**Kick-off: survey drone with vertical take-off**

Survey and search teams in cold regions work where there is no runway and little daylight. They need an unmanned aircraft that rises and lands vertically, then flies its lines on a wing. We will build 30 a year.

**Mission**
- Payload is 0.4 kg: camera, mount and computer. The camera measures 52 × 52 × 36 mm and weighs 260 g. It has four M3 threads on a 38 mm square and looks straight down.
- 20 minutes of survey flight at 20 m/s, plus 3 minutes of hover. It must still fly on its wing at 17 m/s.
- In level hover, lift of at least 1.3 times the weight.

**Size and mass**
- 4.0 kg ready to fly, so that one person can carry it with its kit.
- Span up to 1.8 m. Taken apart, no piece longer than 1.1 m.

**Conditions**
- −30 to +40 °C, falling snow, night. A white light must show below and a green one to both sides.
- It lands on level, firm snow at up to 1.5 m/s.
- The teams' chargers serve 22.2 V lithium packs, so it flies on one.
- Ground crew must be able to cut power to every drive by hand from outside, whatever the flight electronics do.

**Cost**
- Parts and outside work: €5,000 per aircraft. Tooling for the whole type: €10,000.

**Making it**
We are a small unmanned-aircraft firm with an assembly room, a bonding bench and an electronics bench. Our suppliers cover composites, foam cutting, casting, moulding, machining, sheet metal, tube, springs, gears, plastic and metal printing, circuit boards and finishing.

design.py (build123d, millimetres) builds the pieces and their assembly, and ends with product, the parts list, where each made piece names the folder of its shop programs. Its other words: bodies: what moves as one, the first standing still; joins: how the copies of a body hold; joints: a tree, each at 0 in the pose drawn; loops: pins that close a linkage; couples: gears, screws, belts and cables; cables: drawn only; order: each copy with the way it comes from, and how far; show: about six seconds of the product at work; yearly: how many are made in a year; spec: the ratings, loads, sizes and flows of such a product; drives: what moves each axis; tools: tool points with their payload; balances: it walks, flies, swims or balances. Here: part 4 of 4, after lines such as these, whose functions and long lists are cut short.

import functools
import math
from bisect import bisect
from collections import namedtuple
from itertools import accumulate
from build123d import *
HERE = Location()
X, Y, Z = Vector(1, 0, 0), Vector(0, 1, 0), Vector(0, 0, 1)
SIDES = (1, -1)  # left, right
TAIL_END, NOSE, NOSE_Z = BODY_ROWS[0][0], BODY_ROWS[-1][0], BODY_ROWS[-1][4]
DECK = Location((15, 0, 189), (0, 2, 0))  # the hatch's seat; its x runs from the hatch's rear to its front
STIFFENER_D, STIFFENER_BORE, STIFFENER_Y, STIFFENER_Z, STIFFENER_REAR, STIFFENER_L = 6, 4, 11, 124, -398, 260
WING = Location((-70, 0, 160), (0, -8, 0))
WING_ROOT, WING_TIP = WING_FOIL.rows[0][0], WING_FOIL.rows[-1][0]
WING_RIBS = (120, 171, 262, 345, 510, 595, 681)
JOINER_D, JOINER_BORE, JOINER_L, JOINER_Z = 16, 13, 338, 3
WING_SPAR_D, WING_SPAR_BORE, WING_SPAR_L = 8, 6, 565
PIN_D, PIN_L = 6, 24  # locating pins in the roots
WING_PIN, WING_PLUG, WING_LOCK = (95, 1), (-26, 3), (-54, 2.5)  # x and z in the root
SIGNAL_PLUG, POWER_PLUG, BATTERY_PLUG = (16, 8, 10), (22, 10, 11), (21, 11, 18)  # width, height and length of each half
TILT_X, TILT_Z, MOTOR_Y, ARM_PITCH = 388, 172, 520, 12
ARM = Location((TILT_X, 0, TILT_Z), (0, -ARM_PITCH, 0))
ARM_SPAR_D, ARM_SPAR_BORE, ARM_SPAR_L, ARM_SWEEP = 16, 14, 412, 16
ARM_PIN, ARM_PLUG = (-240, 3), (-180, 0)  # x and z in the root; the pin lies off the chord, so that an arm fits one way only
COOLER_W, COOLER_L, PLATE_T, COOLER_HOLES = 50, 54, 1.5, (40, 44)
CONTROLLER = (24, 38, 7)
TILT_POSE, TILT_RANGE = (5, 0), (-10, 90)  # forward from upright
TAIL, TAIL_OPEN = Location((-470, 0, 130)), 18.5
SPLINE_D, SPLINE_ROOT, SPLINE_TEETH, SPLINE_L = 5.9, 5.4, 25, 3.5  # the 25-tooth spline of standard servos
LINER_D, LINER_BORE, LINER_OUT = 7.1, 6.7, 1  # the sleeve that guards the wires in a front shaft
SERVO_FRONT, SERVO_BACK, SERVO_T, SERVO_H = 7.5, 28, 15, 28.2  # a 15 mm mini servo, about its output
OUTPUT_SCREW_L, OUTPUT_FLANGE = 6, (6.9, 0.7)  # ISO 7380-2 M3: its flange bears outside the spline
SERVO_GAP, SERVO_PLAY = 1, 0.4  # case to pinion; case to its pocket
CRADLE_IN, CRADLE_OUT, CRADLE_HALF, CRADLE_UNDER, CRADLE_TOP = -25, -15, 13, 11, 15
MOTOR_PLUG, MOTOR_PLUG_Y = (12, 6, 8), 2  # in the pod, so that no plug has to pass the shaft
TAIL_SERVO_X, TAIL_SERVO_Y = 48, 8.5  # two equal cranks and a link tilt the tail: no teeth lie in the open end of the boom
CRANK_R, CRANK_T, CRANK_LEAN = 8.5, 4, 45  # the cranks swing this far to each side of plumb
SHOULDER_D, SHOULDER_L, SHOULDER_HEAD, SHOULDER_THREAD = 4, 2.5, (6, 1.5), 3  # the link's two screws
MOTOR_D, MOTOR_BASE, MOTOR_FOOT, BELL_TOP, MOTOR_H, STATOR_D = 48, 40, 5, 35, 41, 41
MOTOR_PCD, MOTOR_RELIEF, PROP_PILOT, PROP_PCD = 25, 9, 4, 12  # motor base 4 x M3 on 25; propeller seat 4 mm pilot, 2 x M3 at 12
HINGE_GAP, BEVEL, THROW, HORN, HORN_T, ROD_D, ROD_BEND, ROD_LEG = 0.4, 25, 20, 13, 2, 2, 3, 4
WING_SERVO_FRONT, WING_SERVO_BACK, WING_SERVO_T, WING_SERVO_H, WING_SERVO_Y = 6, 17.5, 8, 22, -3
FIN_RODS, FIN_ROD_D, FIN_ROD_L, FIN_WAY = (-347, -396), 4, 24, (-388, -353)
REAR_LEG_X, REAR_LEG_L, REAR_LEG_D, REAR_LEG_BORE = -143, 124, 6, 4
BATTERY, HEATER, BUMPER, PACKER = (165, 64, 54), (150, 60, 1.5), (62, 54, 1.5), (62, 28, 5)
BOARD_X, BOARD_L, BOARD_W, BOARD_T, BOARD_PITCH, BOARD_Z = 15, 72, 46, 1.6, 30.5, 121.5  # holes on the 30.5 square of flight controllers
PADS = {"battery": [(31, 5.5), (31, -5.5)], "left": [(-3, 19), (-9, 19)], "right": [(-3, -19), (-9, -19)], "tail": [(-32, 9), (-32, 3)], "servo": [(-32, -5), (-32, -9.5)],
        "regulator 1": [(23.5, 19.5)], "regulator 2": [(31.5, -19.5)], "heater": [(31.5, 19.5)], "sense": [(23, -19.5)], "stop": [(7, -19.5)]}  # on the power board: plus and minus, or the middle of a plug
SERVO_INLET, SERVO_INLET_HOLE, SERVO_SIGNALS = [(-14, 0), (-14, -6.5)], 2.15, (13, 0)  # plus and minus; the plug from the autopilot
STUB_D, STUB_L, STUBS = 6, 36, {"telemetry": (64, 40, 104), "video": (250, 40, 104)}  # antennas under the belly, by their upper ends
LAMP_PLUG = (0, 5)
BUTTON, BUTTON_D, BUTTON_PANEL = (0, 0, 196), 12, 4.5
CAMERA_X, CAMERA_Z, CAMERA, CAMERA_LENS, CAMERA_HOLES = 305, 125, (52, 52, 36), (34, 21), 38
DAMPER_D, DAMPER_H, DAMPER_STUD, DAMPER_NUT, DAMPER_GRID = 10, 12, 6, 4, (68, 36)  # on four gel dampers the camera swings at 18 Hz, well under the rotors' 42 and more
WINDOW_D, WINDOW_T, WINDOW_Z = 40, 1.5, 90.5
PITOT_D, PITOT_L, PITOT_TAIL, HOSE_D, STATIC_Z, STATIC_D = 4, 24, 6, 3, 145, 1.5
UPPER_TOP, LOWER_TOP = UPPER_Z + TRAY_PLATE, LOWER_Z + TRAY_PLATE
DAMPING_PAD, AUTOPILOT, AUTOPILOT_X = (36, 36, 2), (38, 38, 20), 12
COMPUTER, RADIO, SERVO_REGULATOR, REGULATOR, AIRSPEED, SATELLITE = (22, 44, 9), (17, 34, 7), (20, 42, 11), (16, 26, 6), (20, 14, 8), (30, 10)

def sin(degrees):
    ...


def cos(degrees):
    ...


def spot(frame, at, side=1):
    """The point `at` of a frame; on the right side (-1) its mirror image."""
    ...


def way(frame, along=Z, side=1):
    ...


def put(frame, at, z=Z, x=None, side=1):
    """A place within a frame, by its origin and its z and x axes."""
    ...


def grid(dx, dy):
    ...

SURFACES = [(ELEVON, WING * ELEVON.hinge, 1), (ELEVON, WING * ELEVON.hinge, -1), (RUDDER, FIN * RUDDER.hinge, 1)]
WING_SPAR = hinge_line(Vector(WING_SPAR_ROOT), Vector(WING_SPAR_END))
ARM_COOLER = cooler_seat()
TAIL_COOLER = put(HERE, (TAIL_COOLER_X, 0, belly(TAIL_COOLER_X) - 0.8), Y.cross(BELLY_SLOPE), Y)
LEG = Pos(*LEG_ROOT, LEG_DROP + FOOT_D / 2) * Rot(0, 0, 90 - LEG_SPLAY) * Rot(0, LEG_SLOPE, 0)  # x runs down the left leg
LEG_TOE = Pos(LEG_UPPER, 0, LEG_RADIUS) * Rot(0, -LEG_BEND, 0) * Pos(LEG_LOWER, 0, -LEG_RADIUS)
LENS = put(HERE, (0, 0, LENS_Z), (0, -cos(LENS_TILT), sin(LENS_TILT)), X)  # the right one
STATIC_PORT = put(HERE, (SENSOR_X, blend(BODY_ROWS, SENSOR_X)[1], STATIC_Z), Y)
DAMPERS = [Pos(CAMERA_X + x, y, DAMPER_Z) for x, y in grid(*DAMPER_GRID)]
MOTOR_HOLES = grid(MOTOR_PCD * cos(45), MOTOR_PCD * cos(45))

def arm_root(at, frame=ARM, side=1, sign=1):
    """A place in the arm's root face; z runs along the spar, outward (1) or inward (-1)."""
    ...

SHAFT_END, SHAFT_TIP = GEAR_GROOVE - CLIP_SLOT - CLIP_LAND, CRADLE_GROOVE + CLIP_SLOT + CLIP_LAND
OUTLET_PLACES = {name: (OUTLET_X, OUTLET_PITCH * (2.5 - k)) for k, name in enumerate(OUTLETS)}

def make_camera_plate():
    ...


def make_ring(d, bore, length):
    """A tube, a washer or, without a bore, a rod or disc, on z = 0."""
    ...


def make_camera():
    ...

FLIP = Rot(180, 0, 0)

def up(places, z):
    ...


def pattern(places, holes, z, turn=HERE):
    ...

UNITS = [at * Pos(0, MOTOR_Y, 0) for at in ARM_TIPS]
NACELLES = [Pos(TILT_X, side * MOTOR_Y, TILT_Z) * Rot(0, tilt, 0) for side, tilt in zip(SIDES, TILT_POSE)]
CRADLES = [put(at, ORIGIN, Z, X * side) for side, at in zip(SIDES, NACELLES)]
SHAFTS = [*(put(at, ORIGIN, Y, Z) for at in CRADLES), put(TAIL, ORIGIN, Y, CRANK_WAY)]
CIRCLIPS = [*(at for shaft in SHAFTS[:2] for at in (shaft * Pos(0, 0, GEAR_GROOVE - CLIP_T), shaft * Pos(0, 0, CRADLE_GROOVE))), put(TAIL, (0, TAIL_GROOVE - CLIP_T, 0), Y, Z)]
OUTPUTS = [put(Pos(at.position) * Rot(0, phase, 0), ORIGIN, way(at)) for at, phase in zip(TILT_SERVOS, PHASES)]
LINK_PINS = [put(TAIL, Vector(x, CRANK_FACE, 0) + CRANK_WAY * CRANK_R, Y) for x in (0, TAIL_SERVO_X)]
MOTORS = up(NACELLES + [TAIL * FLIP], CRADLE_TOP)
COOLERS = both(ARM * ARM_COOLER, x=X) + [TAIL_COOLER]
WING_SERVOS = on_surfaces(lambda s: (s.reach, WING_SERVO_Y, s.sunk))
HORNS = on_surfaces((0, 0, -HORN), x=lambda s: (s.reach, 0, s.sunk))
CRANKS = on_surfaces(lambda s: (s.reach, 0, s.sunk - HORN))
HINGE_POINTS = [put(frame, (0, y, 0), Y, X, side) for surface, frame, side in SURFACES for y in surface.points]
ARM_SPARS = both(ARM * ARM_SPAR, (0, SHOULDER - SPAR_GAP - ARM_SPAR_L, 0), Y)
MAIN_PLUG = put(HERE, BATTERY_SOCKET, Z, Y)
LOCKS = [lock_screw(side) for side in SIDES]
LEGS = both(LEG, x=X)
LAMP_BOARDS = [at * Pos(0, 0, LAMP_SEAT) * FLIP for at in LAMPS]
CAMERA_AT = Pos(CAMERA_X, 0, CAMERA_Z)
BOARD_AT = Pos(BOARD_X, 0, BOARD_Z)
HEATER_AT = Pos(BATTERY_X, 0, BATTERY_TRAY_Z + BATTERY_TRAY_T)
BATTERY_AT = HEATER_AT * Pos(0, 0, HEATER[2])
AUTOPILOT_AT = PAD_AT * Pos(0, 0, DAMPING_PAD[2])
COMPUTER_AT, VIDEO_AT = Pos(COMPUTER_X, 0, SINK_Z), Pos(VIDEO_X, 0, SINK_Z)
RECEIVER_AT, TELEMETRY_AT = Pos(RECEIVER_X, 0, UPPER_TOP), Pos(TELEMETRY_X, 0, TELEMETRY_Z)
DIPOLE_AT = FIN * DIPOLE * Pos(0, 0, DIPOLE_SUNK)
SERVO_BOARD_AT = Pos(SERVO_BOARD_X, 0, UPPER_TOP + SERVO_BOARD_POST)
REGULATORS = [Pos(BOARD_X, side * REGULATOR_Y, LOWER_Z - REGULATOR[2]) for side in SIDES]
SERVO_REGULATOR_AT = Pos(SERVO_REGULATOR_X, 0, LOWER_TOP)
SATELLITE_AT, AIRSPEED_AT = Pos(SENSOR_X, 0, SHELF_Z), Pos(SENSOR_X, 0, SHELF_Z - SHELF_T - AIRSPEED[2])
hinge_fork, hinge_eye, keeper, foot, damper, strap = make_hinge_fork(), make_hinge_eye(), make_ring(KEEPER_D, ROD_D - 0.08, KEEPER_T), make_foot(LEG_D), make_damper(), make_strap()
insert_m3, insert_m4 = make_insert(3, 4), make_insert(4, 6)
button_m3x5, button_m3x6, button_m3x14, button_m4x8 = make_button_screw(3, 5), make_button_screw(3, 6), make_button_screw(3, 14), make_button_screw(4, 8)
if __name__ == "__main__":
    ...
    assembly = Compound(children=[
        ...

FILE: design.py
        Pos(CAMERA_X, 0, WINDOW_Z) * make_ring(WINDOW_D, 0, WINDOW_T),  # Camera window-1
        CAMERA_AT * make_camera(),  # Camera-1
        CAMERA_AT * Pos(0, 0, -PLATE_T) * make_camera_plate(),  # Camera plate-1
        *[at * button_m3x6 for at in pattern([CAMERA_AT], grid(CAMERA_HOLES, CAMERA_HOLES), -PLATE_T, FLIP)],  # Camera screw
        *[at * insert_m3 for at in DAMPERS],  # Damper insert
        *[at * damper for at in DAMPERS],  # Damper
        *[at * button_m3x5 for at in up(DAMPERS, DAMPER_H + PLATE_T)],  # Damper screw
    ])

# ================================================================ Product

ENDS, FLAPS = ("left", "right", "tail"), ("left elevon", "right elevon", "rudder")
HANDS = ("Left", "Right")


def xyz(v):
    return [round(c, 4) for c in Vector(v)]


def named(name, *numbers):
    return [f"{name}-{n}" for n in numbers]


def share(name, k, count=1):
    """The k-th set of count copies."""
    return named(name, *range(k * count + 1, (k + 1) * count + 1))


def made(material, finish, *names, **more):
    return {name: {"folder": name.lower().replace(" ", "_"), "material": material, "finish": finish, **more} for name in names}


def standard(size, *names, **more):
    return {name: {"bought": size, **more} for name in names}


def bought(name, material, finish, grams, **more):
    return {"bought": name, "material": material, "finish": finish, "grams": grams, **more}


def carbon(name, d, bore, length):
    return bought(name, "carbon fibre", "black plastic", round(1.55e-3 * math.pi / 4 * (d * d - bore * bore) * length, 1))


def tapped(holes, z0, z1, d=3, pitch=0.5, male=False):
    return [{"male": male, "d": d, "pitch": pitch, "from": [x, y, z0], "to": [x, y, z1]} for x, y in holes]


def motor_pieces(end, name, stator, bell):
    return {f"{end} motor base": bought(name, "aluminium", ANODISED, 28, threads=tapped(MOTOR_HOLES, 0, MOTOR_FOOT)),
            f"{end} motor stator": bought(name, "copper", "copper", stator),
            f"{end} motor bell": bought(name, "aluminium", "copper", bell, threads=tapped([(side * PROP_PCD / 2, 0) for side in SIDES], MOTOR_H, MOTOR_H - 6.5))}


TILT_SERVO = "digital mini servo 35.5 x 15 x 29 with end lugs, holes 42.5 x 7.5, steel gears, magnetic sensor, 7.4 V, 2.4 N m, 3 A stall"
WING_SERVO = "digital wing servo 23.5 x 8 x 22 with arm, metal gears, 7.4 V, 0.52 N m, 1 A stall"
BEARING, HINGE = "flanged ball bearing F6700-2RS 10 x 15 x 4, flange 16.5 x 0.8, low-temperature grease", "pinned hinge point 2 x 22"
BLACK, ANODISED = "black plastic", "#202022 anodised aluminium"

PIECES = {
    **made("PA12", "black paint", "Centre body", "Front body", "Boom", "Hatch", "Fin", "Rudder", "Fin servo cover", "Upper fairing", "Lower fairing", "Tail cone",
           *(f"{hand} {name}" for name in ("inner wing", "outer wing", "elevon", "servo cover", "arm", "pod", "brace") for hand in HANDS)),
    **made("PA12", "grey plastic", "Lower tray", "Upper tray"),
    **made("resin", "#3fe0a0 plastic", "Left lens", "Right lens"),
    **made("acrylic", "clear", "Lamp lens"),
    **made("foam", "black foam", "Gasket"),
    **made("aluminium 7075-T6", ANODISED, "Spar socket", "Tilt block", "Tail fork", "Front cradle", "Tail cradle", "Servo post", "Servo crank"),
    **made("aluminium 6061-T6", ANODISED, "Heat sink"),
    **made("spring steel", "black paint", "Front leg"),
    **made("aluminium 7075-T6", "aluminium", "Battery tray"),
    **made("aluminium 5052-H32", "aluminium", "Camera plate"),
    **made("aluminium 5052-H32", "#5c5458 anodised aluminium", "Cooling plate"),
    **made("aluminium 5052-H32", ANODISED, "Clamp plate"),
    **made("stainless steel 420", "stainless steel", "Front shaft", "Tail shaft", "Gear", "Pinion"),
    **made("stainless steel 304", "stainless steel", "Elevon pushrod", "Rudder pushrod"),
    **made("phosphor bronze", "bronze", "Tail link"),
    **made("FR4", "green plastic", "Power board", "Servo board", "White lamp board", "Green lamp board"),
    **standard("INSERT M3x4", "Hatch insert", "Damper insert"), **standard("INSERT M4x6", "Lock insert"),
    **standard("ISO4762 M2x6", "Servo screw"), **standard("ISO4762 M2.5x10", "Post screw"), **standard("ISO4762 M3x10", "Pinch screw"),
    **standard("ISO7380 M3x5", "Damper screw"), **standard("ISO7380 M3x6", "Camera screw"),
    **standard("ISO10642 M3x8", "Motor screw"),
    **standard("TAPPING 2.2x6.5", "Tray top screw", "Servo board screw", "Lamp screw"), **standard("TAPPING 2.9x9.5", "Board screw", "Tray foot screw"),
    **{name: {"bought": size, "finish": "blackened steel"} for name, size in (
        ("Hatch screw", "ISO7380 M3x8"), ("Lock screw", "ISO7380 M4x8"), ("Pod screw", "ISO7380 M3x6"), ("Cone screw", "ISO7380 M3x5"), ("Propeller screw", "ISO7380 M3x14"),
        ("Fairing screw", "ISO10642 M3x10"), ("Front fork screw", "ISO10642 M3x10"), ("Rear fork screw", "ISO7380 M2.5x5"),
        ("Cover screw", "TAPPING 2.2x6.5"), ("Cooling plate screw", "TAPPING 2.2x6.5"), ("Sink screw", "TAPPING 2.2x6.5"), ("Brace screw", "TAPPING 2.9x9.5"))},
    "Arm spar": carbon("carbon tube 16 x 14 with an outer glass ply, ground, cut to 412 and cross-drilled", ARM_SPAR_D, ARM_SPAR_BORE, ARM_SPAR_L),
    "Wing spar": carbon("carbon tube 8 x 6, cut to 565", WING_SPAR_D, WING_SPAR_BORE, WING_SPAR_L),
    "Wing joiner": carbon("carbon tube 16 x 13, ground, cut to 338", JOINER_D, JOINER_BORE, JOINER_L),
    "Stiffener": carbon("carbon tube 6 x 4, ground, cut to 260", STIFFENER_D, STIFFENER_BORE, STIFFENER_L),
    "Root pin": carbon("carbon rod 6, cut to 24", PIN_D, 0, PIN_L),
    "Fin rod": carbon("carbon rod 4, cut to 24", FIN_ROD_D, 0, FIN_ROD_L),
    "Rear leg": carbon("carbon tube 6 x 4, cut to 124", REAR_LEG_D, REAR_LEG_BORE, REAR_LEG_L),
    **motor_pieces("Front", "brushless outrunner motor 4120, 250 KV, 22.2 V, 25 A", 92, 75),
    **motor_pieces("Tail", "brushless outrunner motor 4114, 450 KV, 22.2 V, 28 A", 66, 54),
    "Left propeller": bought("carbon propeller 21 x 9, clockwise", "carbon fibre", BLACK, 38),
    "Right propeller": bought("carbon propeller 21 x 9, anticlockwise", "carbon fibre", BLACK, 38),
    "Tail propeller": bought("carbon propeller 16 x 8, clockwise", "carbon fibre", BLACK, 24),
    "Tilt servo case": bought(TILT_SERVO, "aluminium", "red anodised aluminium", 40),
    "Tilt servo output": bought(TILT_SERVO, "steel", "steel", 1.5, threads=tapped([(0, 0)], SERVO_GAP + SPLINE_L, -1.5)),
    "Wing servo case": bought(WING_SERVO, "aluminium", "red anodised aluminium", 8.5),
    "Wing servo arm": bought(WING_SERVO, "PA6", BLACK, 0.5),
    "Bearing outer ring": bought(BEARING, "stainless steel", "steel", 1.2),
    "Bearing inner ring": bought(BEARING, "stainless steel", "steel", 0.8),
    "Shaft seal": bought("shaft seal 12 x 18 x 3, NBR", "rubber NBR", "black rubber", 1),
    "Circlip": bought("shaft circlip DIN 471 10 x 1, groove 9.6 x 1.1", "spring steel", "blackened spring steel", 0.4, flexible=True),
    "Stop pin": bought("hardened dowel pin ISO 8734 2 x 12, stainless", "stainless steel", "steel", 0.3),
    "Shim": bought("shim washer 10 x 12 x 0.3, stainless", "stainless steel", "steel", 0.1),
    "Spring pin": bought("slotted spring pin ISO 8752 3 x 16, stainless", "stainless steel", "steel", 0.6),
    "Pinion screw": bought("flanged button head screw ISO 7380-2 M3 x 6", "steel", "blackened steel", 0.6, threads=tapped([(0, 0)], 0, -OUTPUT_SCREW_L, male=True)),
    "Link screw": bought("low-head shoulder screw 4 x 2.5, M3 x 3, hardened stainless", "stainless steel", "steel", 0.7, threads=tapped([(0, 0)], 0, -SHOULDER_THREAD, male=True)),
    "Spigot sleeve": bought("woven glass-fibre sleeving 14 x 0.2, cut to length and wetted with the epoxy", "glass fibre", "white plastic", 0.3),
    "Spigot pin": bought("glass-fibre rod 4, cut to 24", "glass fibre", BLACK, 0.6),
    "Wire bush": bought("varnished glass-fibre sleeving 6.7 x 0.2, cut to length", "glass fibre", "white plastic", 0.5),
    "Hinge fork": bought(HINGE, "PA6", BLACK, 0.1),
    "Hinge eye": bought(HINGE, "PA6", BLACK, 0.1),
    "Keeper": bought("push-on retainer for 2 mm rod", "spring steel", "blackened spring steel", 0.1),
    "Foot": bought("rubber ball foot 10 for 5 mm rod", "rubber", "black rubber", 0.5),
    "Rear foot": bought("rubber ball foot 10 for 6 mm rod", "rubber", "black rubber", 0.5),
    "Damper": bought("silicone-gel vibration damper 10 x 12, 0.9 N/mm, M3 x 6 stud and M3 x 4 nut", "silicone", "white rubber", 2, threads=tapped([(0, 0)], 0, -DAMPER_STUD, male=True) + tapped([(0, 0)], DAMPER_H, DAMPER_H - DAMPER_NUT)),
    "Battery": bought("lithium-polymer battery 6S 22.2 V 8000 mAh 25C, with protection and thermistor", "lithium polymer", "blue plastic", 1150),
    "Heating pad": bought("silicone heating pad 24 V 15 W, self-adhesive, with 30 C thermostat and thermal fuse", "silicone", "orange rubber", 16),
    "Battery bumper": bought("self-adhesive hard foam pad 62 x 54 x 1.5", "foam", "black foam", 0.8),
    "Battery packer": bought("self-adhesive hard foam pad 62 x 28 x 5", "foam", "black foam", 1.3),
    "Battery handle": bought("self-adhesive lifting ribbon 15 x 0.8", "webbing", "red fabric", 1.5, flexible=True),
    "Battery strap": bought("hook-and-loop battery strap 20 x 300", "webbing", "black fabric", 5, flexible=True),
    "Battery plug": bought("XT90-S anti-spark plug, 90 A", "PA6", "yellow plastic", 8),
    "Battery socket": bought("XT90 socket, 90 A", "PA6", "yellow plastic", 7),
    "Arm plug": bought("keyed plug, 2 poles of 40 A and 5 of 5 A", "PA6", BLACK, 4),
    "Arm socket": bought("keyed socket, 2 poles of 40 A and 5 of 5 A", "PA6", BLACK, 4),
    "Motor plug": bought("keyed motor plug MR30, 3 poles of 30 A", "PA6", "yellow plastic", 1.2),
    "Motor socket": bought("keyed motor socket MR30, 3 poles of 30 A", "PA6", "yellow plastic", 1.2),
    "Wing plug": bought("keyed wing plug, 6 poles, 5 A", "PA6", "green plastic", 1.5),
    "Wing socket": bought("keyed wing socket, 6 poles, 5 A", "PA6", "green plastic", 1.5),
    "Motor controller": bought("brushless speed controller 6S 40 A, sensorless, with current limit and active braking", "FR4", BLACK, 14),
    "Servo regulator": bought("switching regulator 22.2 V to 7.4 V 25 A", "FR4", "blue plastic", 22),
    "Regulator": bought("switching regulator 22.2 V to 5 V 3 A", "FR4", "blue plastic", 4),
    "Damping pad": bought("self-adhesive damping foam pad 36 x 36 x 2", "foam", "black foam", 0.5),
    "Autopilot": bought("autopilot with inertial sensors and barometer, 14 outputs, 5 V 2.5 W", "ABS", "orange plastic", 34),
    "Computer": bought("companion computer module 5 V 4 W", "FR4", "green plastic", 16),
    "Pilot receiver": bought("remote-control receiver 868 MHz with antenna socket, 5 V 0.5 W", "FR4", BLACK, 5),
    "Telemetry radio": bought("telemetry radio 2.4 GHz with antenna socket, 5 V 0.5 W", "FR4", BLACK, 7),
    "Video transmitter": bought("video transmitter 5.8 GHz with antenna socket, 5 V 2 W", "FR4", BLACK, 8),
    "Pilot antenna": bought("dipole antenna 868 MHz, 4 x 110, with coaxial lead", "ABS", BLACK, 3),
    "Telemetry antenna": bought("stub antenna 2.4 GHz, 6 x 36, with coaxial lead", "ABS", BLACK, 2),
    "Video antenna": bought("stub antenna 5.8 GHz, 6 x 36, with coaxial lead", "ABS", BLACK, 2),
    "Satellite receiver": bought("satellite receiver with compass, 5 V 0.3 W", "ABS", BLACK, 14),
    "Airspeed sensor": bought("differential pressure sensor 5 V 0.05 W", "FR4", BLACK, 3),
    "Pitot tube": bought("pitot tube 4 x 24 with a 2 mm hose tail", "stainless steel", "blackened steel", 1.8),
    "Arming button": bought("latching push button M12, sealed, contact 36 V 2 A, with green lamp 10 mA", "aluminium", "#3fe0a0 plastic", 4, threads=tapped([(0, 0)], 0, -12, BUTTON_D, 0.75, True)),
    "Button nut": bought("panel nut M12 x 0.75", "brass", "nickel", 1.4, threads=tapped([(0, 0)], 0, 3, BUTTON_D, 0.75)),
    "Camera": bought("survey camera with 25 mm lens, 5 V 4 W", "aluminium", "dark grey paint", 260, threads=tapped(grid(CAMERA_HOLES, CAMERA_HOLES), 0, 6)),
    "Camera window": bought("coated glass window 40 x 1.5", "glass", "clear", 4.7),
}

MOTOR_BASES, STATORS, BELLS = ([*named(f"Front motor {part}", 1, 2), f"Tail motor {part}-1"] for part in ("base", "stator", "bell"))
CRADLE_COPIES, SHAFT_COPIES = [*named("Front cradle", 1, 2), "Tail cradle-1"], [*named("Front shaft", 1, 2), "Tail shaft-1"]
HOUSINGS, PUSHRODS = [*named("Tilt block", 1, 2), "Tail fork-1"], [*named("Elevon pushrod", 1, 2), "Rudder pushrod-1"]
HINGE_NUMBERS = [(1, 2, 3), (4, 5, 6), (7, 8)]
PANELS = [*(f"{hand} {part} wing-1" for hand in HANDS for part in ("inner", "outer", "outer")), "Fin-1", "Fin-1"]  # what each hinge fork is bonded into

BODIES, JOINTS, LOOPS, COUPLES, DRIVES = {"airframe": []}, [], [], [], []


def hinge(name, on, moves, at, axis, **more):
    JOINTS.append({"name": name, "type": "hinge", "on": on, "moves": moves, "at": xyz(at.position), "axis": xyz(axis), **more})


for k, end in enumerate(ENDS):
    front, n = k < 2, k + 1
    output = [f"Tilt servo output-{n}", f"Pinion screw-{n}"]
    BODIES[f"{end} nacelle"] = [CRADLE_COPIES[k], SHAFT_COPIES[k], MOTOR_BASES[k], STATORS[k], *share("Bearing inner ring", k, 2), *share("Motor screw", k, 4)]
    BODIES[f"{end} rotor"] = [BELLS[k], f"{end.capitalize()} propeller-1", f"Clamp plate-{n}", *share("Propeller screw", k, 2)]
    if front:
        BODIES[f"{end} nacelle"] += [f"{HANDS[k]} pod-1", *share("Circlip", k, 2), *(f"{name}-{n}" for name in ("Gear", "Pod screw", "Stop pin", "Wire bush", "Motor socket", "Motor plug"))]
        BODIES[f"{end} pinion"] = [*output, f"Pinion-{n}"]
        hinge(f"{end} tilt", "airframe", f"{end} nacelle", SHAFTS[k], Y, range=[limit - TILT_POSE[k] for limit in TILT_RANGE], lifted=True)
        hinge(f"{end} pinion", "airframe", f"{end} pinion", OUTPUTS[k], Y)
        COUPLES.append({"follows": f"{end} pinion", "drive": f"{end} tilt", "ratio": -1, "between": [f"Pinion-{n}", f"Gear-{n}"]})
    else:
        BODIES["tail nacelle"] += ["Tail cone-1", "Cone screw-1", "Spring pin-1", "Shim-1", "Circlip-5", "Link screw-1"]
        BODIES["tail crank"] = [*output, "Servo crank-1", "Link screw-2"]
        BODIES["tail link"] = ["Tail link-1"]
        hinge("tail tilt", "airframe", "tail crank", OUTPUTS[k], Y, range=[0, 2 * CRANK_LEAN], lifted=True)
        hinge("tail link", "tail crank", "tail link", LINK_PINS[1], Y)
        hinge("tail nacelle", "airframe", "tail nacelle", SHAFTS[k], Y)
        LOOPS.append({"between": ["tail link", "tail nacelle"], "at": xyz(LINK_PINS[0].position), "axis": xyz(Y)})
    hinge(f"{end} rotor", f"{end} nacelle", f"{end} rotor", MOTORS[k], way(MOTORS[k]))
    DRIVES.append({"joint": f"{end} tilt", "by": [f"Tilt servo case-{n}", f"Tilt servo output-{n}"], "rated": 0.8, "peak": 2.2, "speed": 375})
    # At the controllers' current limits the rotors give 29, 29 and 22 N, 1.8 times the weight; a front motor hovers at 0.55 N m; the top speeds are reached in cruise
    DRIVES.append({"joint": f"{end} rotor", "by": [STATORS[k], BELLS[k]], "rated": 0.7 if front else 0.4, "peak": 0.95 if front else 0.55, "speed": 30000 if front else 51000})

for k, flap in enumerate(FLAPS):
    n, axis = k + 1, way(HORNS[k])
    BODIES[flap] = [f"{flap.capitalize()}-1", *named("Hinge eye", *HINGE_NUMBERS[k])]
    BODIES[f"{flap} servo arm"] = [f"Wing servo arm-{n}"]
    BODIES[f"{flap} pushrod"] = [PUSHRODS[k], *share("Keeper", k, 2)]
    hinge(f"{flap} servo", "airframe", f"{flap} servo arm", WING_SERVOS[k], axis, range=[-THROW, THROW])
    hinge(f"{flap} pushrod", f"{flap} servo arm", f"{flap} pushrod", CRANKS[k], axis)
    hinge(flap, "airframe", flap, HINGE_POINTS[HINGE_NUMBERS[k][0] - 1], axis)
    LOOPS.append({"between": [f"{flap} pushrod", flap], "at": xyz(HORNS[k].position), "axis": xyz(axis)})
    DRIVES.append({"joint": f"{flap} servo", "by": [f"Wing servo case-{n}", f"Wing servo arm-{n}"], "rated": 0.17, "peak": 0.5, "speed": 400})


def joined(how, base, *copies):
    return [[copy, base, how] for copy in copies]


# "glue" is epoxy on sanded and primed nylon in the airframe, retaining compound at bearings, flats and stop pins, and peelable silicone at lenses, window and antennas
# Every screw in a metal thread gets medium thread locker, and gears and link get low-temperature grease; neither is listed
JOINS = [
    *joined("glue", "Centre body-1", "Front body-1", "Boom-1", "Rear leg-1", "Lamp lens-1", "Telemetry antenna-1", *named("Stiffener", 1, 2), *named("Wing socket", 1, 2)),
    *joined("glue", "Front body-1", "Spar socket-1", "Gasket-1", "Camera window-1", "Pitot tube-1", "Video antenna-1", *named("Arm socket", 1, 2)),
    *joined("glue", "Boom-1", "Left lens-1", "Right lens-1", "Lamp lens-2", "Fin-1", *named("Fin rod", 1, 2)),
    *joined("glue", "Fin-1", "Pilot antenna-1", *named("Fin rod", 1, 2)), ["Battery socket-1", "Upper tray-1", "glue"],
    *joined("glue", "Heat sink-1", "Computer-1", "Video transmitter-1"),  # thermal adhesive
    *joined("glue", "Upper tray-1", "Damping pad-1", "Pilot receiver-1"), *joined("glue", "Lower tray-1", *named("Regulator", 1, 2)), ["Telemetry radio-1", "Centre body-1", "glue"],  # double-sided tape
    ["Autopilot-1", "Damping pad-1", "glue"], ["Servo regulator-1", "Lower tray-1", "glue"], ["Heating pad-1", "Battery tray-1", "glue"],  # double-sided tape
    *joined("glue", "Front body-1", "Satellite receiver-1", "Airspeed sensor-1"),  # double-sided tape
    *([f"Wing servo case-{n}", bay, "glue"] for n, bay in enumerate(("Left inner wing-1", "Right inner wing-1", "Fin-1"), 1)),  # double-sided tape, under the cover
    ["Hatch insert-1", "Centre body-1", "press"], *joined("press", "Front body-1", *share("Damper insert", 0, 4)),  # knurled and melted in, as are the lock inserts
    ["Battery plug-1", "Battery socket-1", "press"], *([f"Motor plug-{n}", f"Motor socket-{n}", "press"] for n in (1, 2)),  # their sprung contacts hold them, and a hand pulls them out
    *joined("glue", "Battery-1", "Battery bumper-1", "Battery packer-1", "Battery handle-1"), ["Rear foot-1", "Rear leg-1", "glue"], *joined("press", "Spring pin-1", "Tail cradle-1", "Tail shaft-1"),
    *([f"Circlip-{n + 1}", SHAFT_COPIES[n // 2], "snap"] for n in range(len(CIRCLIPS))),  # each is sprung on the floor of its groove
    *joined("tie", "Battery-1", *named("Battery strap", 1, 2)), *joined("tie", "Battery tray-1", *named("Battery strap", 1, 2)),  # closed by hook and loop
    *([f"Hinge fork-{n}", panel, "glue"] for n, panel in enumerate(PANELS, 1))]
for k, hand in enumerate(HANDS):
    n = k + 1
    JOINS += [*joined("glue", f"{hand} inner wing-1", f"{hand} outer wing-1", f"Wing spar-{n}", f"Root pin-{n}", f"Wing plug-{n}"),
              *joined("glue", f"{hand} arm-1", f"Arm spar-{n}", f"Root pin-{n + 2}", f"Arm plug-{n}"), [f"Arm spar-{n}", "Spar socket-1", "clamp"],
              *joined("glue", f"Spigot sleeve-{n}", f"Tilt block-{n}", f"Arm spar-{n}"), *joined("glue", f"Spigot pin-{n}", f"Arm spar-{n}", f"Tilt block-{n}"), *joined("glue", f"Front shaft-{n}", f"Gear-{n}", f"Front cradle-{n}"),
              [f"Lock insert-{n}", f"{hand} inner wing-1", "press"], [f"Shaft seal-{n}", f"Tilt block-{n}", "press"], [f"Stop pin-{n}", f"Front cradle-{n}", "glue"], [f"Wire bush-{n}", f"Front shaft-{n}", "glue"],
              [f"{hand} brace-1", f"Front leg-{n}", "glue"], [f"Foot-{n}", f"Front leg-{n}", "glue"]]
for k, flap in enumerate(FLAPS):
    JOINS += [[f"Motor controller-{k + 1}", f"Cooling plate-{k + 1}", "glue"], *joined("glue", HOUSINGS[k], *share("Bearing outer ring", k, 2)),
              *joined("glue", f"{flap.capitalize()}-1", *named("Hinge eye", *HINGE_NUMBERS[k])), *joined("press", PUSHRODS[k], *share("Keeper", k, 2))]  # the keepers' teeth bite into the rod


# ---- Order of assembly

def fit(copies, toward=None, travel=30):
    """toward: the side that it comes from; a place stands for its z axis."""
    step = {"put": [copies] if isinstance(copies, str) else copies}
    return step if toward is None else {**step, "from": xyz(way(toward) if isinstance(toward, Location) else toward), "travel": travel}


def steer(copies, *moves):
    return {**fit(copies), "path": [xyz(move) for move in moves]}


def group(name, steps, *coming):
    """Built aside, then put in from one side or along several moves."""
    return [{"group": name, "steps": steps}, (steer if all(isinstance(c, Vector) for c in coming) else fit)(f"@{name}", *coming)]


def bearing(n):
    return [f"Bearing outer ring-{n}", f"Bearing inner ring-{n}"]

def output_steps(k, wheel):
    return [fit(copy, OUTPUTS[k]) for copy in (wheel, f"Pinion screw-{k + 1}")]


def servo_steps(k):
    n, out, above = k + 1, way(UNITS[k], Y), way(UNITS[k])
    servo = [fit([f"Tilt servo case-{n}", f"Tilt servo output-{n}"]), fit(share("Servo post", k, 2), -out), fit(share("Servo screw", k, 4), out), *output_steps(k, f"Pinion-{n}")]
    return [*group(f"{ENDS[k]} tilt servo", servo, above, 30), fit(share("Post screw", k, 4), above)]


def motor_steps(k):
    return [fit([MOTOR_BASES[k], STATORS[k], BELLS[k]], MOTORS[k]), fit(share("Motor screw", k, 4), -way(MOTORS[k]), 40)]


def cooler_steps(k):
    n, at = k + 1, COOLERS[k]
    return [*group(f"{ENDS[k]} controller", [fit(f"Cooling plate-{n}"), fit(f"Motor controller-{n}", -way(at))], at, 30), fit(share("Cooling plate screw", k, 4), at)]


def surface_steps(k, cover):
    n, (_, frame, side) = k + 1, SURFACES[k]
    aft, out, below = (way(frame, v, side) for v in (-X, Y, -Z))
    return [*(fit([f"Hinge fork-{h}", f"Hinge eye-{h}"], aft, 60) for h in HINGE_NUMBERS[k]), fit(f"{FLAPS[k].capitalize()}-1", aft, 60),
            fit([f"Wing servo case-{n}", f"Wing servo arm-{n}"], below), fit(cover, below), fit(share("Cover screw", k, 2), below),
            steer(PUSHRODS[k], out * 6, below * 20), steer(share("Keeper", k, 2), out * -3.5, below * 20)]


def tail_steps():
    cradle = [fit("Tail cradle-1"), *motor_steps(2)]
    unit = [fit("Tail fork-1"), fit(bearing(5), Y), fit(bearing(6), -Y), fit(["Tilt servo case-3", "Tilt servo output-3"], Z), fit(share("Servo screw", 2, 4), Y), *output_steps(2, "Servo crank-1"),
            *group("tail motor", cradle, -X, 50), fit("Tail shaft-1", Y, 40), fit("Shim-1", -Y), fit("Circlip-5", -Y), fit("Spring pin-1", -X), fit("Tail link-1", Y), fit(named("Link screw", 1, 2), Y)]
    return [*group("tail unit", unit, -X, 100), fit(["Rear fork screw-1", "Front fork screw-1"], -Z), fit("Tail cone-1", -X), fit("Cone screw-1", Z)]


def arm_steps(k):
    n, hand, spar = k + 1, HANDS[k], ARM_SPARS[k]
    forward, out, above, top = way(UNITS[k], X), way(UNITS[k], Y), way(UNITS[k]), way(NACELLES[k])
    unit = [fit(f"Tilt block-{n}"), fit(bearing(2 * n - 1), out), steer(bearing(2 * n), out * -6, above * 30), *servo_steps(k), fit(f"Gear-{n}", forward),
            fit(f"Front shaft-{n}", out, 70), steer(f"Circlip-{2 * n - 1}", out * -3, forward * 30), fit(f"Shaft seal-{n}", out), fit(f"Wire bush-{n}", out, 75), fit(f"Spigot sleeve-{n}", -way(spar))]
    cradle = [fit(f"Front cradle-{n}"), fit(f"Stop pin-{n}", -out)]
    arm = [fit(f"{hand} arm-1"), fit(f"Arm spar-{n}", spar, ARM_SPAR_L), fit([f"Root pin-{n + 2}", f"Arm plug-{n}"], -way(spar)), *cooler_steps(k),
           *group(f"{ENDS[k]} tilt unit", unit, spar, 40), fit(f"Spigot pin-{n}", -way(ARM)), fit(f"Upper fairing-{n}", above), fit(f"Lower fairing-{n}", -above),
           fit(share("Fairing screw", k, 2), above), fit(share("Fairing screw", k + 2, 2), -above),
           *group(f"{ENDS[k]} cradle", cradle, out, 30), fit(f"Circlip-{2 * n}", out), *motor_steps(k), fit(f"Motor socket-{n}", out), fit(f"Motor plug-{n}", out),
           fit(f"{hand} pod-1", -top, 40), fit(f"Pod screw-{n}", -top)]
    return [fit(f"Arm socket-{n}", spar), *group(f"{ENDS[k]} arm", arm, spar, 80)]


def wing_steps(k):
    n, hand, out, along = k + 1, HANDS[k], Y * SIDES[k], way(WING * WING_SPAR, Y, SIDES[k])
    wing = [fit(f"{hand} inner wing-1"), fit(f"Lock insert-{n}", LOCKS[k]), fit(f"Wing spar-{n}", along, 400), fit(f"{hand} outer wing-1", along, 300),
            fit([f"Root pin-{n}", f"Wing plug-{n}"], -out), *surface_steps(k, f"{hand} servo cover-1")]
    return [fit(f"Wing socket-{n}", out), *group(f"{ENDS[k]} wing", wing, out, 150), fit(f"Lock screw-{n}", LOCKS[k])]


def leg_steps(k):
    n, down = k + 1, way(LEGS[k], X)
    leg = [fit(f"Front leg-{n}"), fit(f"{HANDS[k]} brace-1", -down, 130), fit(f"Foot-{n}", way(LEG * LEG_TOE, X, SIDES[k]))]
    return [*group(f"{ENDS[k]} leg", leg, down, 70), fit(f"Brace screw-{n}", down, 15)]


def propeller_steps(k):
    return [fit(copies, MOTORS[k]) for copies in (f"{ENDS[k].capitalize()} propeller-1", f"Clamp plate-{k + 1}", share("Propeller screw", k, 2))]


LIFT = Z * 130  # out of the hatch
ORDER = [
    fit("Centre body-1"), fit("Hatch insert-1", DECK), fit("Arming button-1", Z), steer("Button nut-1", Z * -12, X * 110),
    fit(named("Stiffener", 1, 2), -X, 100), fit("Boom-1", -X, 220), fit("Front body-1", X), fit(share("Damper insert", 0, 4), Z, 130),
    fit(["White lamp board-1", "Green lamp board-1"], -Z), fit(share("Lamp screw", 0, 4), -Z), fit(["Lamp lens-1", "Lamp lens-2", "Camera window-1"], -Z),
    fit("Left lens-1", way(LENS, Z, -1)), fit("Right lens-1", LENS), fit("Pitot tube-1", X, 40), *cooler_steps(2), *tail_steps(),
    fit(named("Fin rod", 1, 2), Z), *group("fin", [fit("Fin-1"), fit("Pilot antenna-1", -way(DIPOLE_AT), 120), *surface_steps(2, "Fin servo cover-1")], Z, 30),
    steer("Spar socket-1", way(ARM) * 3, LIFT), *arm_steps(0), *arm_steps(1), fit(share("Pinch screw", 0, 4), ARM, 100),  # the socket's epoxy cures with both arms home
    fit("Wing joiner-1", Y, 260), *wing_steps(0), *wing_steps(1),
    *group("computer", [fit("Heat sink-1"), fit(["Computer-1", "Video transmitter-1"], Z)], -Z, 30), fit(share("Sink screw", 0, 4), -Z),
    fit("Telemetry radio-1", Z, 130), fit(["Telemetry antenna-1", "Video antenna-1"], -Z, 40),
    steer("Battery tray-1", X * -8, Z * 60, X * 39, LIFT), fit("Heating pad-1", Z, 130),
    *group("electronics", [
        fit("Lower tray-1"), fit(["Power board-1", "Servo regulator-1"], Z, 40), fit(share("Board screw", 0, 4), Z), fit(named("Regulator", 1, 2), -Z), fit("Upper tray-1", Z), fit(share("Tray top screw", 0, 4), Z),
        fit(["Battery socket-1", "Damping pad-1", "Servo board-1", "Pilot receiver-1"], Z), fit(share("Servo board screw", 0, 3), Z), fit("Autopilot-1", Z)], Z * 2, X * 135, LIFT),
    fit(share("Tray foot screw", 0, 4), -Z), steer(["Satellite receiver-1"], X * -60, LIFT), steer(["Airspeed sensor-1"], X * -60, LIFT), fit(share("Damper", 0, 4), Z, 130),
    *group("camera", [fit("Camera-1"), fit("Camera plate-1", -Z), fit(share("Camera screw", 0, 4), -Z)], Z, 130), fit(share("Damper screw", 0, 4), Z, 130),
    *leg_steps(0), *leg_steps(1), fit("Rear leg-1", -Z), fit("Rear foot-1", -Z),
    *group("battery", [fit("Battery-1"), fit("Battery bumper-1", X), fit("Battery packer-1", -X), fit("Battery handle-1", Z, 50)], Z, 130),
    {**fit(named("Battery strap", 1, 2)), "in_place": "threaded"}, fit("Battery plug-1", Z, 60),
    *propeller_steps(0), *propeller_steps(1), *propeller_steps(2),
    fit("Gasket-1", DECK), steer("Hatch-1", way(DECK, -X) * 5, way(DECK) * 40), fit("Hatch screw-1", DECK)]

# ---- Cables

def wires(d, colours, *route):
    """A wire of each colour along one route. A name in the route is the body that carries the points after it; a list has a point for each wire."""
    stops, body = [], "airframe"
    for stop in route:
        if isinstance(stop, str):
            body = stop
        else:
            stops.append((body, [Vector(p) for p in (stop if isinstance(stop, list) else [stop])]))
    middles = [sum(points, Vector()) / len(points) for _, points in stops]
    runs = [(b - a).normalized() for a, b in zip(middles, middles[1:])]
    headings = [(a + b).normalized() for a, b in zip(runs[:1] + runs, runs + runs[-1:])]
    across = stops[0][1][0] - middles[0] if len(stops[0][1]) > 1 else Z if abs(runs[0].Z) < 0.99 else X
    spread, cores = (0, 0.52, 0.6)[len(colours) - 1] * d, [[] for _ in colours]
    for (body, points), heading in zip(stops, headings):
        across = (across - heading * across.dot(heading)).normalized() if spread else across
        for k, core in enumerate(cores):
            angle = 360 / len(cores) * k
            core.append([body, xyz(points[k] if len(points) > 1 else points[0] + (across * cos(angle) + heading.cross(across) * sin(angle)) * spread), xyz(heading)])
    return [{"d": d, "finish": f"{colour} rubber", "through": core} for colour, core in zip(colours, cores)]


def lead(d, *route):
    """A cable of several cores."""
    return wires(d, ["grey"], *route)


def within(frame, side, *points):
    return [[spot(frame, q, side) for q in p] if isinstance(p, list) else spot(frame, p, side) for p in points]


def pads(name):
    return [spot(BOARD_AT, (x, y, BOARD_T)) for x, y in PADS[name]]


def port(x, y, z):
    """A socket on the autopilot."""
    return spot(AUTOPILOT_AT, (x, y, z))


def outlet(name):
    """Down into a socket of the servo board."""
    return [spot(SERVO_BOARD_AT, (*OUTLET_PLACES[name], BOARD_T + z)) for z in (11, 0)]


def abreast(point, step):
    """Three wires side by side."""
    return [Vector(point) + Vector(step) * k for k in (1, 0, -1)]


def slack(side, z):
    """A loop beside the trays, forward and back: it lets them come out of the hatch with their leads on."""
    return within(HERE, side, (-40, 39.5, z), (10, 45, z), (62, 50, z), (73, 43, z), (62, 36, z), (25, 36, z))


PAIR, PHASE_COLOURS, SERVO_COLOURS = ("red", "black"), ("yellow", "blue", "black"), ("red", "black", "white")
AWG10, AWG14, AWG16, AWG18, AWG22, SERVO_WIRE, SIGNAL, COAX = 5, 3.5, 3, 2, 1.4, 1.1, 1.5, 1.8
PORT = AUTOPILOT[0] / 2


def arm_cables(k):
    side, root, cooler = SIDES[k], ARM * arm_root(ARM_PLUG, HERE), ARM * ARM_COOLER
    back, end, under = POWER_PLUG[2], CONTROLLER[1] / 2, -CONTROLLER[2] / 2 - 0.5
    arm, body = (functools.partial(within, frame, side) for frame in (ARM, HERE))
    servo = within(UNITS[k], 1, (-38, -98, SERVO_T / 2), (-39.5, -101, 9.4), (-48, -111, 9.2), (-55, -120, 3))
    crossing = [abreast(point, (-1.3, 2.9, 0)) for point in ((-56, 365, 8.2), (-40, 373, 10.3), (-25, 380, 9))]  # flat over the spar
    poles = lambda y: abreast((0, y, 0), (3.3, 0, 0))
    return [
        *wires(AWG14, PAIR, pads(ENDS[k]), *body((12, 22, 131), (28, 31, 131), (52, 38, 131), (120, 40, 131), (186, 38, 132), (197, 40.5, 133)), *within(root, side, (-4.5, 0, -back - 4), (-4.5, 0, -back))),
        *wires(AWG14, PAIR, *within(root, side, [(-6.4, 0, back), (-2.6, 0, back)], (-4.5, 0, back + 12)), *arm((-160, 150, 0), (-126, 235, 2)), *within(cooler, side, (-3, -end - 10, under), (-3, -end, under))),
        *wires(AWG16, PHASE_COLOURS, *within(cooler, side, (0, end, under), (0, end + 9, under)), *arm((-79, 349, 2), *crossing, (-8, 391, 3), (0, 406, 0), (1, 424, 0), (0, MOTOR_Y + SHAFT_END - 5, 0), (0, MOTOR_Y + SHAFT_END + 5, 0)),
               f"{ENDS[k]} nacelle", *within(CRADLES[k], 1, (0, CRADLE_OUT - 5, 0), (0, SHAFT_TIP + LINER_OUT, 0), (0, MOTOR_PLUG_Y - MOTOR_PLUG[2], 0))),
        *wires(AWG16, PHASE_COLOURS, f"{ENDS[k]} nacelle", *within(CRADLES[k], 1, poles(MOTOR_PLUG_Y + MOTOR_PLUG[2]), *(abreast((0, y, z), (3.3, 0, 0)) for y, z in ((13, 1), (16.8, 7), (17, 14), (17, CRADLE_TOP + MOTOR_FOOT + 1))))),
        *lead(SIGNAL, port(12, side * PORT, 3), *body((32, 28, 147), (45, 36, 143), (185, 36, 142), (203, 36, 139), (209, 41, 136)), *within(root, side, (2.5, 0, -back - 3), (2.5, 0, -back))),
        *lead(SIGNAL, *within(root, side, (2, 0, back), (2, 0, back + 12)), *arm((-152, 150, 0), (-118, 235, 2)), *within(cooler, side, (6, -end - 10, under), (6, -end, under))),
        *wires(AWG22, SERVO_COLOURS, *outlet(f"{ENDS[k]} tilt")[::-1], *body((-22, 25, 163), (10, 33, 163), (60, 41, 162), (110, 39, 149), (185, 36, 146), (206, 35.5, 141), (212, 41, 136)), *within(root, side, (6.5, 0, -back - 3), (6.5, 0, -back))),
        *wires(AWG22, SERVO_COLOURS, *servo, *arm((-68, 378, -3), (-72, 350, -5), (-76, 300, -5), (-98, 235, -3), (-144, 150, 0)), *within(root, side, (6, 0, back + 12), (6, 0, back)))]


def servo_exit(surface, frame, side):
    return within(frame, side, *((surface.reach - 13, WING_SERVO_Y - WING_SERVO_H - run, surface.sunk) for run in (0, 11)))


def wing_cables(k):
    side, root = SIDES[k], WING * put(HERE, (WING_PLUG[0], WING_ROOT, WING_PLUG[1]), Y)
    back = SIGNAL_PLUG[2]
    return [*wires(SERVO_WIRE, SERVO_COLOURS, *servo_exit(*SURFACES[k]), *within(WING, side, (-50, 245, 3), (-35, WING_RIBS[1], 3), (-28, WING_RIBS[0], 3)), *within(root, side, (0, 0, back + 10), (0, 0, back))),
            *wires(SERVO_WIRE, SERVO_COLOURS, *within(root, side, (0, 0, -back), (0, 0, -back - 6)), *within(HERE, side, (-91, 38, 156), (-79, 36, 151), (-62, 37, 151)), *slack(side, 156),
                   *within(HERE, side, (-8, 29, 158), (-23, 16, 162)), *outlet(FLAPS[k]))]


# Supply rails
#   22.2 V, battery with its own protection, 200 A: 10 AWG through the anti-spark plug to the power board, whose shunts and amplifier report to the autopilot (28 A in hover, 84 A at most)
#     heating pad, 0.6 A, behind a 1.1 A fuse and its own thermostat; the battery's thermistor goes to the autopilot
#   22.2 V for the drives, behind three MOSFETs on the power board
#     front motors, limited to 25 A each: 14 AWG through the arm plugs to a 40 A controller, three 16 AWG phase wires through the tilt shaft to the motor's plug in the pod
#     tail motor, limited to 28 A: 14 AWG to the 40 A controller in the belly, three 14 AWG phase wires along the boom and round the end of the tilt shaft
#   7.4 V, servo regulator, 25 A, on the drives' rail behind a 10 A fuse: 16 AWG to the servo board, which has a fuse for each servo and takes the signals from the autopilot
#     three tilt servos (3 A at stall, 4 A fuses, 22 AWG) and three wing servos (1 A, 2 A fuses, 26 AWG), each with its own sensor, on three-core leads
#   5 V, regulator 1, 3 A, behind a 2 A fuse: autopilot, and through it both lamps, satellite receiver, airspeed sensor, pilot receiver and telemetry radio
#   5 V, regulator 2, 3 A, behind a 2 A fuse: computer, and through it camera and video transmitter
#   Stop: the button on the back holds the MOSFETs' gates. Released, or with its lead broken, it takes the supply from all motors and servos, whatever the autopilot does; it is lit while they are live
#     In flight the pilot's command takes the throttle signal from all three controllers, which then brake the rotors
CABLES = [
    *wires(AWG10, PAIR, [spot(BATTERY_AT, (-17, y, BATTERY[2])) for y in (4, -4)], (116, 0, 174), (92, 0, 190), (68, 0, 199), (51, 0, 194), *within(MAIN_PLUG, 1, [(5, 0, BATTERY_PLUG[2]), (-5, 0, BATTERY_PLUG[2])])),
    *wires(AWG10, PAIR, *within(MAIN_PLUG, 1, [(5.5, 0, -BATTERY_PLUG[2]), (-5.5, 0, -BATTERY_PLUG[2])]), pads("battery")),
    *arm_cables(0), *arm_cables(1), *wing_cables(0), *wing_cables(1),
    *wires(AWG14, PAIR, spot(TAIL_COOLER, (2, 10, -CONTROLLER[2])), (-82, 6, 120), (-68, 22, 121), *slack(1, 121), (0, 36, 123), (-12, 30, 131), (-17, 17, 135), pads("tail")),
    *wires(AWG14, PHASE_COLOURS, spot(TAIL_COOLER, (2, -12, -CONTROLLER[2])), (-118, 2, 124), (-130, 3, 134), (-148, 3, 137), (-232, 3, 135), (-360, 3, 134.5),
           *within(TAIL, 1, *(abreast((x, y, 9.6), (0, 3.6, 0)) for x, y in ((72, -2), (48, -6), (30, -9), (20, -10.5))), (11, -15.5, 5.5), abreast((4, -16, 0), (-3.3, 0, 1.5))),
           "tail nacelle", *within(TAIL, 1, *(abreast((0, y, z), (-3.6, 0, 0)) for y, z in ((-16, -8), (-16.5, -14), (-17, -CRADLE_TOP - MOTOR_FOOT - 1))))),
    *wires(AWG22, SERVO_COLOURS, *within(TAIL, 1, *((TAIL_SERVO_X + SERVO_FRONT + run, -15, 2) for run in (0, 12))), (-232, -15, 134), (-143, -22, 135), (-90, -33, 140), *slack(-1, 147), (-5, -28, 153), (-20, -9, 164), *outlet("tail tilt")),
    *wires(SERVO_WIRE, SERVO_COLOURS, *servo_exit(*SURFACES[2]), (-376, 0, 155), (-364, 1, 146), (-340, 7, 143), (-232, 11, 143), (-143, 17, 141), (-90, 32, 143), *slack(1, 147), (-5, 28, 153), (-20, 9, 164), *outlet("rudder")),
    *wires(SERVO_WIRE, PAIR, spot(LAMP_BOARDS[1], LAMP_PLUG), (-348, -5, 125), (-336, -7, 132), (-232, -10, 133), (-143, -16, 134), (-100, -30, 135), *slack(-1, 138), (10, -34.5, 142), (3, -27, 149), port(-11, -PORT, 5)),
    *wires(SERVO_WIRE, PAIR, spot(LAMP_BOARDS[0], LAMP_PLUG), (-28, -7, 107), (-24, -16, 111), (-14, -33, 114), *slack(-1, 119)[1:], (8, -39, 124), (-2, -39, 143), (-2, -28, 151), port(-15, -PORT, 7)),
    *lead(SIGNAL, spot(TAIL_COOLER, (-8, 10, -CONTROLLER[2])), (-84, -13, 118), (-72, -27, 123), *slack(-1, 123), (14, -41, 128), (8, -40, 145), (7, -28, 154), port(-6, -PORT, 10)),
    *lead(SIGNAL, *pads("sense"), (37, -22, 135), (31, -32, 138), (24, -33, 145), (20, -27, 151), port(6, -PORT, 7)),
    *lead(2, spot(Pos(BUTTON), (0, 0, -16)), (4, -8, 173), (45, -28, 173), (62, -36, 168), (48, -38, 158), (26, -38, 143), (21, -31, 136), (22, -22, 134), *pads("stop")),
    *wires(AWG18, PAIR, pads("servo"), (-19, -8, 130), (-24, -10, 134), (-29, -13, 133), spot(SERVO_REGULATOR_AT, (2, -14, SERVO_REGULATOR[2]))),
    *wires(AWG16, PAIR, *([spot(SERVO_BOARD_AT, (x + run, y, z)) for x, y in SERVO_INLET] for run, z in ((0, 0), (0, -6), (3, LOWER_TOP + SERVO_REGULATOR[2] - SERVO_BOARD_AT.position.Z)))),
    *lead(2.5, spot(SERVO_BOARD_AT, (*SERVO_SIGNALS, BOARD_T)), (-15, 0, 156), port(-PORT, 0, 15)),
    *wires(SERVO_WIRE, PAIR, *pads("regulator 1"), (38, 23, 132), (35, 33, 127), (28, 33.5, 116), (22, 32, 113), spot(REGULATORS[0], (4, REGULATOR[1] / 2, 3))),
    *wires(SERVO_WIRE, PAIR, *pads("regulator 2"), (43, -21, 132), (38, -33, 127), (30, -33.5, 116), (23, -32, 113), spot(REGULATORS[1], (4, -REGULATOR[1] / 2, 3))),
    *wires(SERVO_WIRE, PAIR, spot(REGULATORS[0], (-4, REGULATOR[1] / 2, 3)), (9, 33, 114), (3, 40, 126), (3, 36, 143), (5, 27, 150), port(-6, PORT, 6)),
    *wires(SERVO_WIRE, PAIR, spot(REGULATORS[1], (-4, -REGULATOR[1] / 2, 3)), (16, -35, 111), (60, -40, 111), (186, -40, 110), (199, -37, 103), (202, -26, 100), spot(COMPUTER_AT, (-6, -16, COMPUTER[2]))),
    *lead(SIGNAL, port(15, -PORT, 11), (34, -28, 155), (70, -42, 143), (110, -43, 116), (186, -43, 113), (202, -40, 105), (207, -27, 101), spot(COMPUTER_AT, (0, -16, COMPUTER[2]))),
    *wires(SERVO_WIRE, SERVO_COLOURS, spot(RECEIVER_AT, (0, RADIO[1] / 2, 4)), (-54, 25, 148), (-40, 28, 150), (-10, 26, 151), port(-14, PORT, 8)),
    *lead(SIGNAL, spot(TELEMETRY_AT, (0, -RADIO[1] / 2, 4)), (66, -30, 99), (76, -41, 112), (74, -46, 128), (52, -43, 151), (28, -28, 159), port(10, -PORT, 15)),
    *lead(SIGNAL, spot(VIDEO_AT, (-3, -8, RADIO[2])), (222, -8, 99), spot(COMPUTER_AT, (7, -8, COMPUTER[2]))),
    *lead(COAX, DIPOLE_AT.position, spot(DIPOLE_AT, (0, 0, -18)), (-290, 0, 151), (-232, 0, 157), (-143, -4, 156), (-90, -28, 147), *slack(-1, 151.5), (-20, -33, 151.5), (-50, -27, 149), spot(RECEIVER_AT, (0, -RADIO[1] / 2, 4))),
    *lead(COAX, spot(TELEMETRY_AT, (0, RADIO[1] / 2, 4)), (67, 26, 96), (78, 37, 100), (79, 41, 109), (72, 41, 114), (66, 40, 111), STUBS["telemetry"]),
    *lead(COAX, spot(VIDEO_AT, (3, 12, RADIO[2])), (236, 18, 99), (243, 34, 102), (247, 39, 110), STUBS["video"]),
    *wires(SERVO_WIRE, PAIR, *pads("heater"), (44, 19.5, 131), (41, 26, 133), (39.5, 34, 126), (39.5, 33, 115), (40.5, 26, 111.5), (45, 15, 109.5), (52, 3, 109), *within(HEATER_AT, 1, *([(-HEATER[0] / 2 - run, y, HEATER[2] / 2) for y in (1, -1)] for run in (6, 0)))),
    *lead(SIGNAL, spot(BATTERY_AT, (-BATTERY[0] / 2, 16, 46)), port(PORT, 16, 10)),
    *lead(2, spot(SATELLITE_AT, (-12, -9, 5)), (340, -24, 166), (300, -38, 169), (225, -40, 170), (70, -42, 170), (42, -22, 165), port(PORT, -14, 17)),
    *lead(SIGNAL, spot(AIRSPEED_AT, (-AIRSPEED[0] / 2, -3, 4)), (348, -14, 154.5), (332, -33, 158), (290, -42, 166), (225, -43, 167), (70, -45, 166), (42, -24, 161), port(PORT, -16, 13)),
    *lead(2.5, spot(CAMERA_AT, (-15, -CAMERA[1] / 2, 10)), (286, -33, 132), (268, -41, 118), (246, -39, 103), (228, -31, 97.5), (217, -24, 99.5), spot(COMPUTER_AT, (6, -17, COMPUTER[2]))),
    *wires(HOSE_D, ["white"], (NOSE - PITOT_L - PITOT_TAIL, 0, NOSE_Z), (418, 0, 143), (394, 0, 153), spot(AIRSPEED_AT, (AIRSPEED[0] / 2, 0, 3.5))),  # the pitot hose
    *wires(HOSE_D, ["white"], *within(STATIC_PORT, 1, (0, 0, -3), (0, 0, -11)), *within(AIRSPEED_AT, 1, (0, 12, 2.5), (0, AIRSPEED[1] / 2, 3.5)))]

SPIN = {"left rotor": -1, "right rotor": 1, "tail rotor": 1}


def flight(turns, tilt, tail, elevons=(0, 0), rudder=0):
    """tilt: forward from upright."""
    return {**{rotor: sign * turns * 360 for rotor, sign in SPIN.items()}, "left tilt": tilt - TILT_POSE[0], "right tilt": tilt - TILT_POSE[1], "tail tilt": tail,
            "left elevon servo": elevons[0], "right elevon servo": elevons[1], "rudder servo": rudder}


product = {
    "name": "Tilt-rotor survey drone",
    "yearly": 30,
    "pieces": PIECES, "bodies": BODIES, "joins": JOINS, "joints": JOINTS, "loops": LOOPS, "couples": COUPLES, "drives": DRIVES,
    "tools": [{"on": "Camera plate-1", "at": xyz(CAMERA_AT.position), "payload_kg": 0.4}],
    "balances": True,  # it flies; on the ground it stands on three feet, and its rotors tilt only in the air
    "cables": CABLES,
    "order": ORDER,
    "show": [{"light": True, "seconds": 0.4},
             {"move": flight(3, 0, 0), "seconds": 1.2, "steady": True},
             {"move": flight(7, 90, 90), "seconds": 1.6, "steady": True},
             {"move": flight(9, 90, 90, (THROW, THROW), THROW), "seconds": 0.7, "steady": True},
             {"move": flight(11, 90, 90, (-THROW, -THROW), -THROW), "seconds": 0.8, "steady": True},
             {"move": flight(15, 0, 0), "seconds": 1.6, "steady": True}],
    "spec": {"grams": 4000,
             "size": [None, 1600, None], "volts": 22.2, "hot": {"Heating pad-1": 30},
             "loads": [{"on": base, "newtons": thrust, "way": [0, 0, 1]} for base, thrust in zip(MOTOR_BASES, (29, 29, 22))] + [{"joint": f"{end} tilt", "newton_metres": 2.2} for end in ENDS]},
}
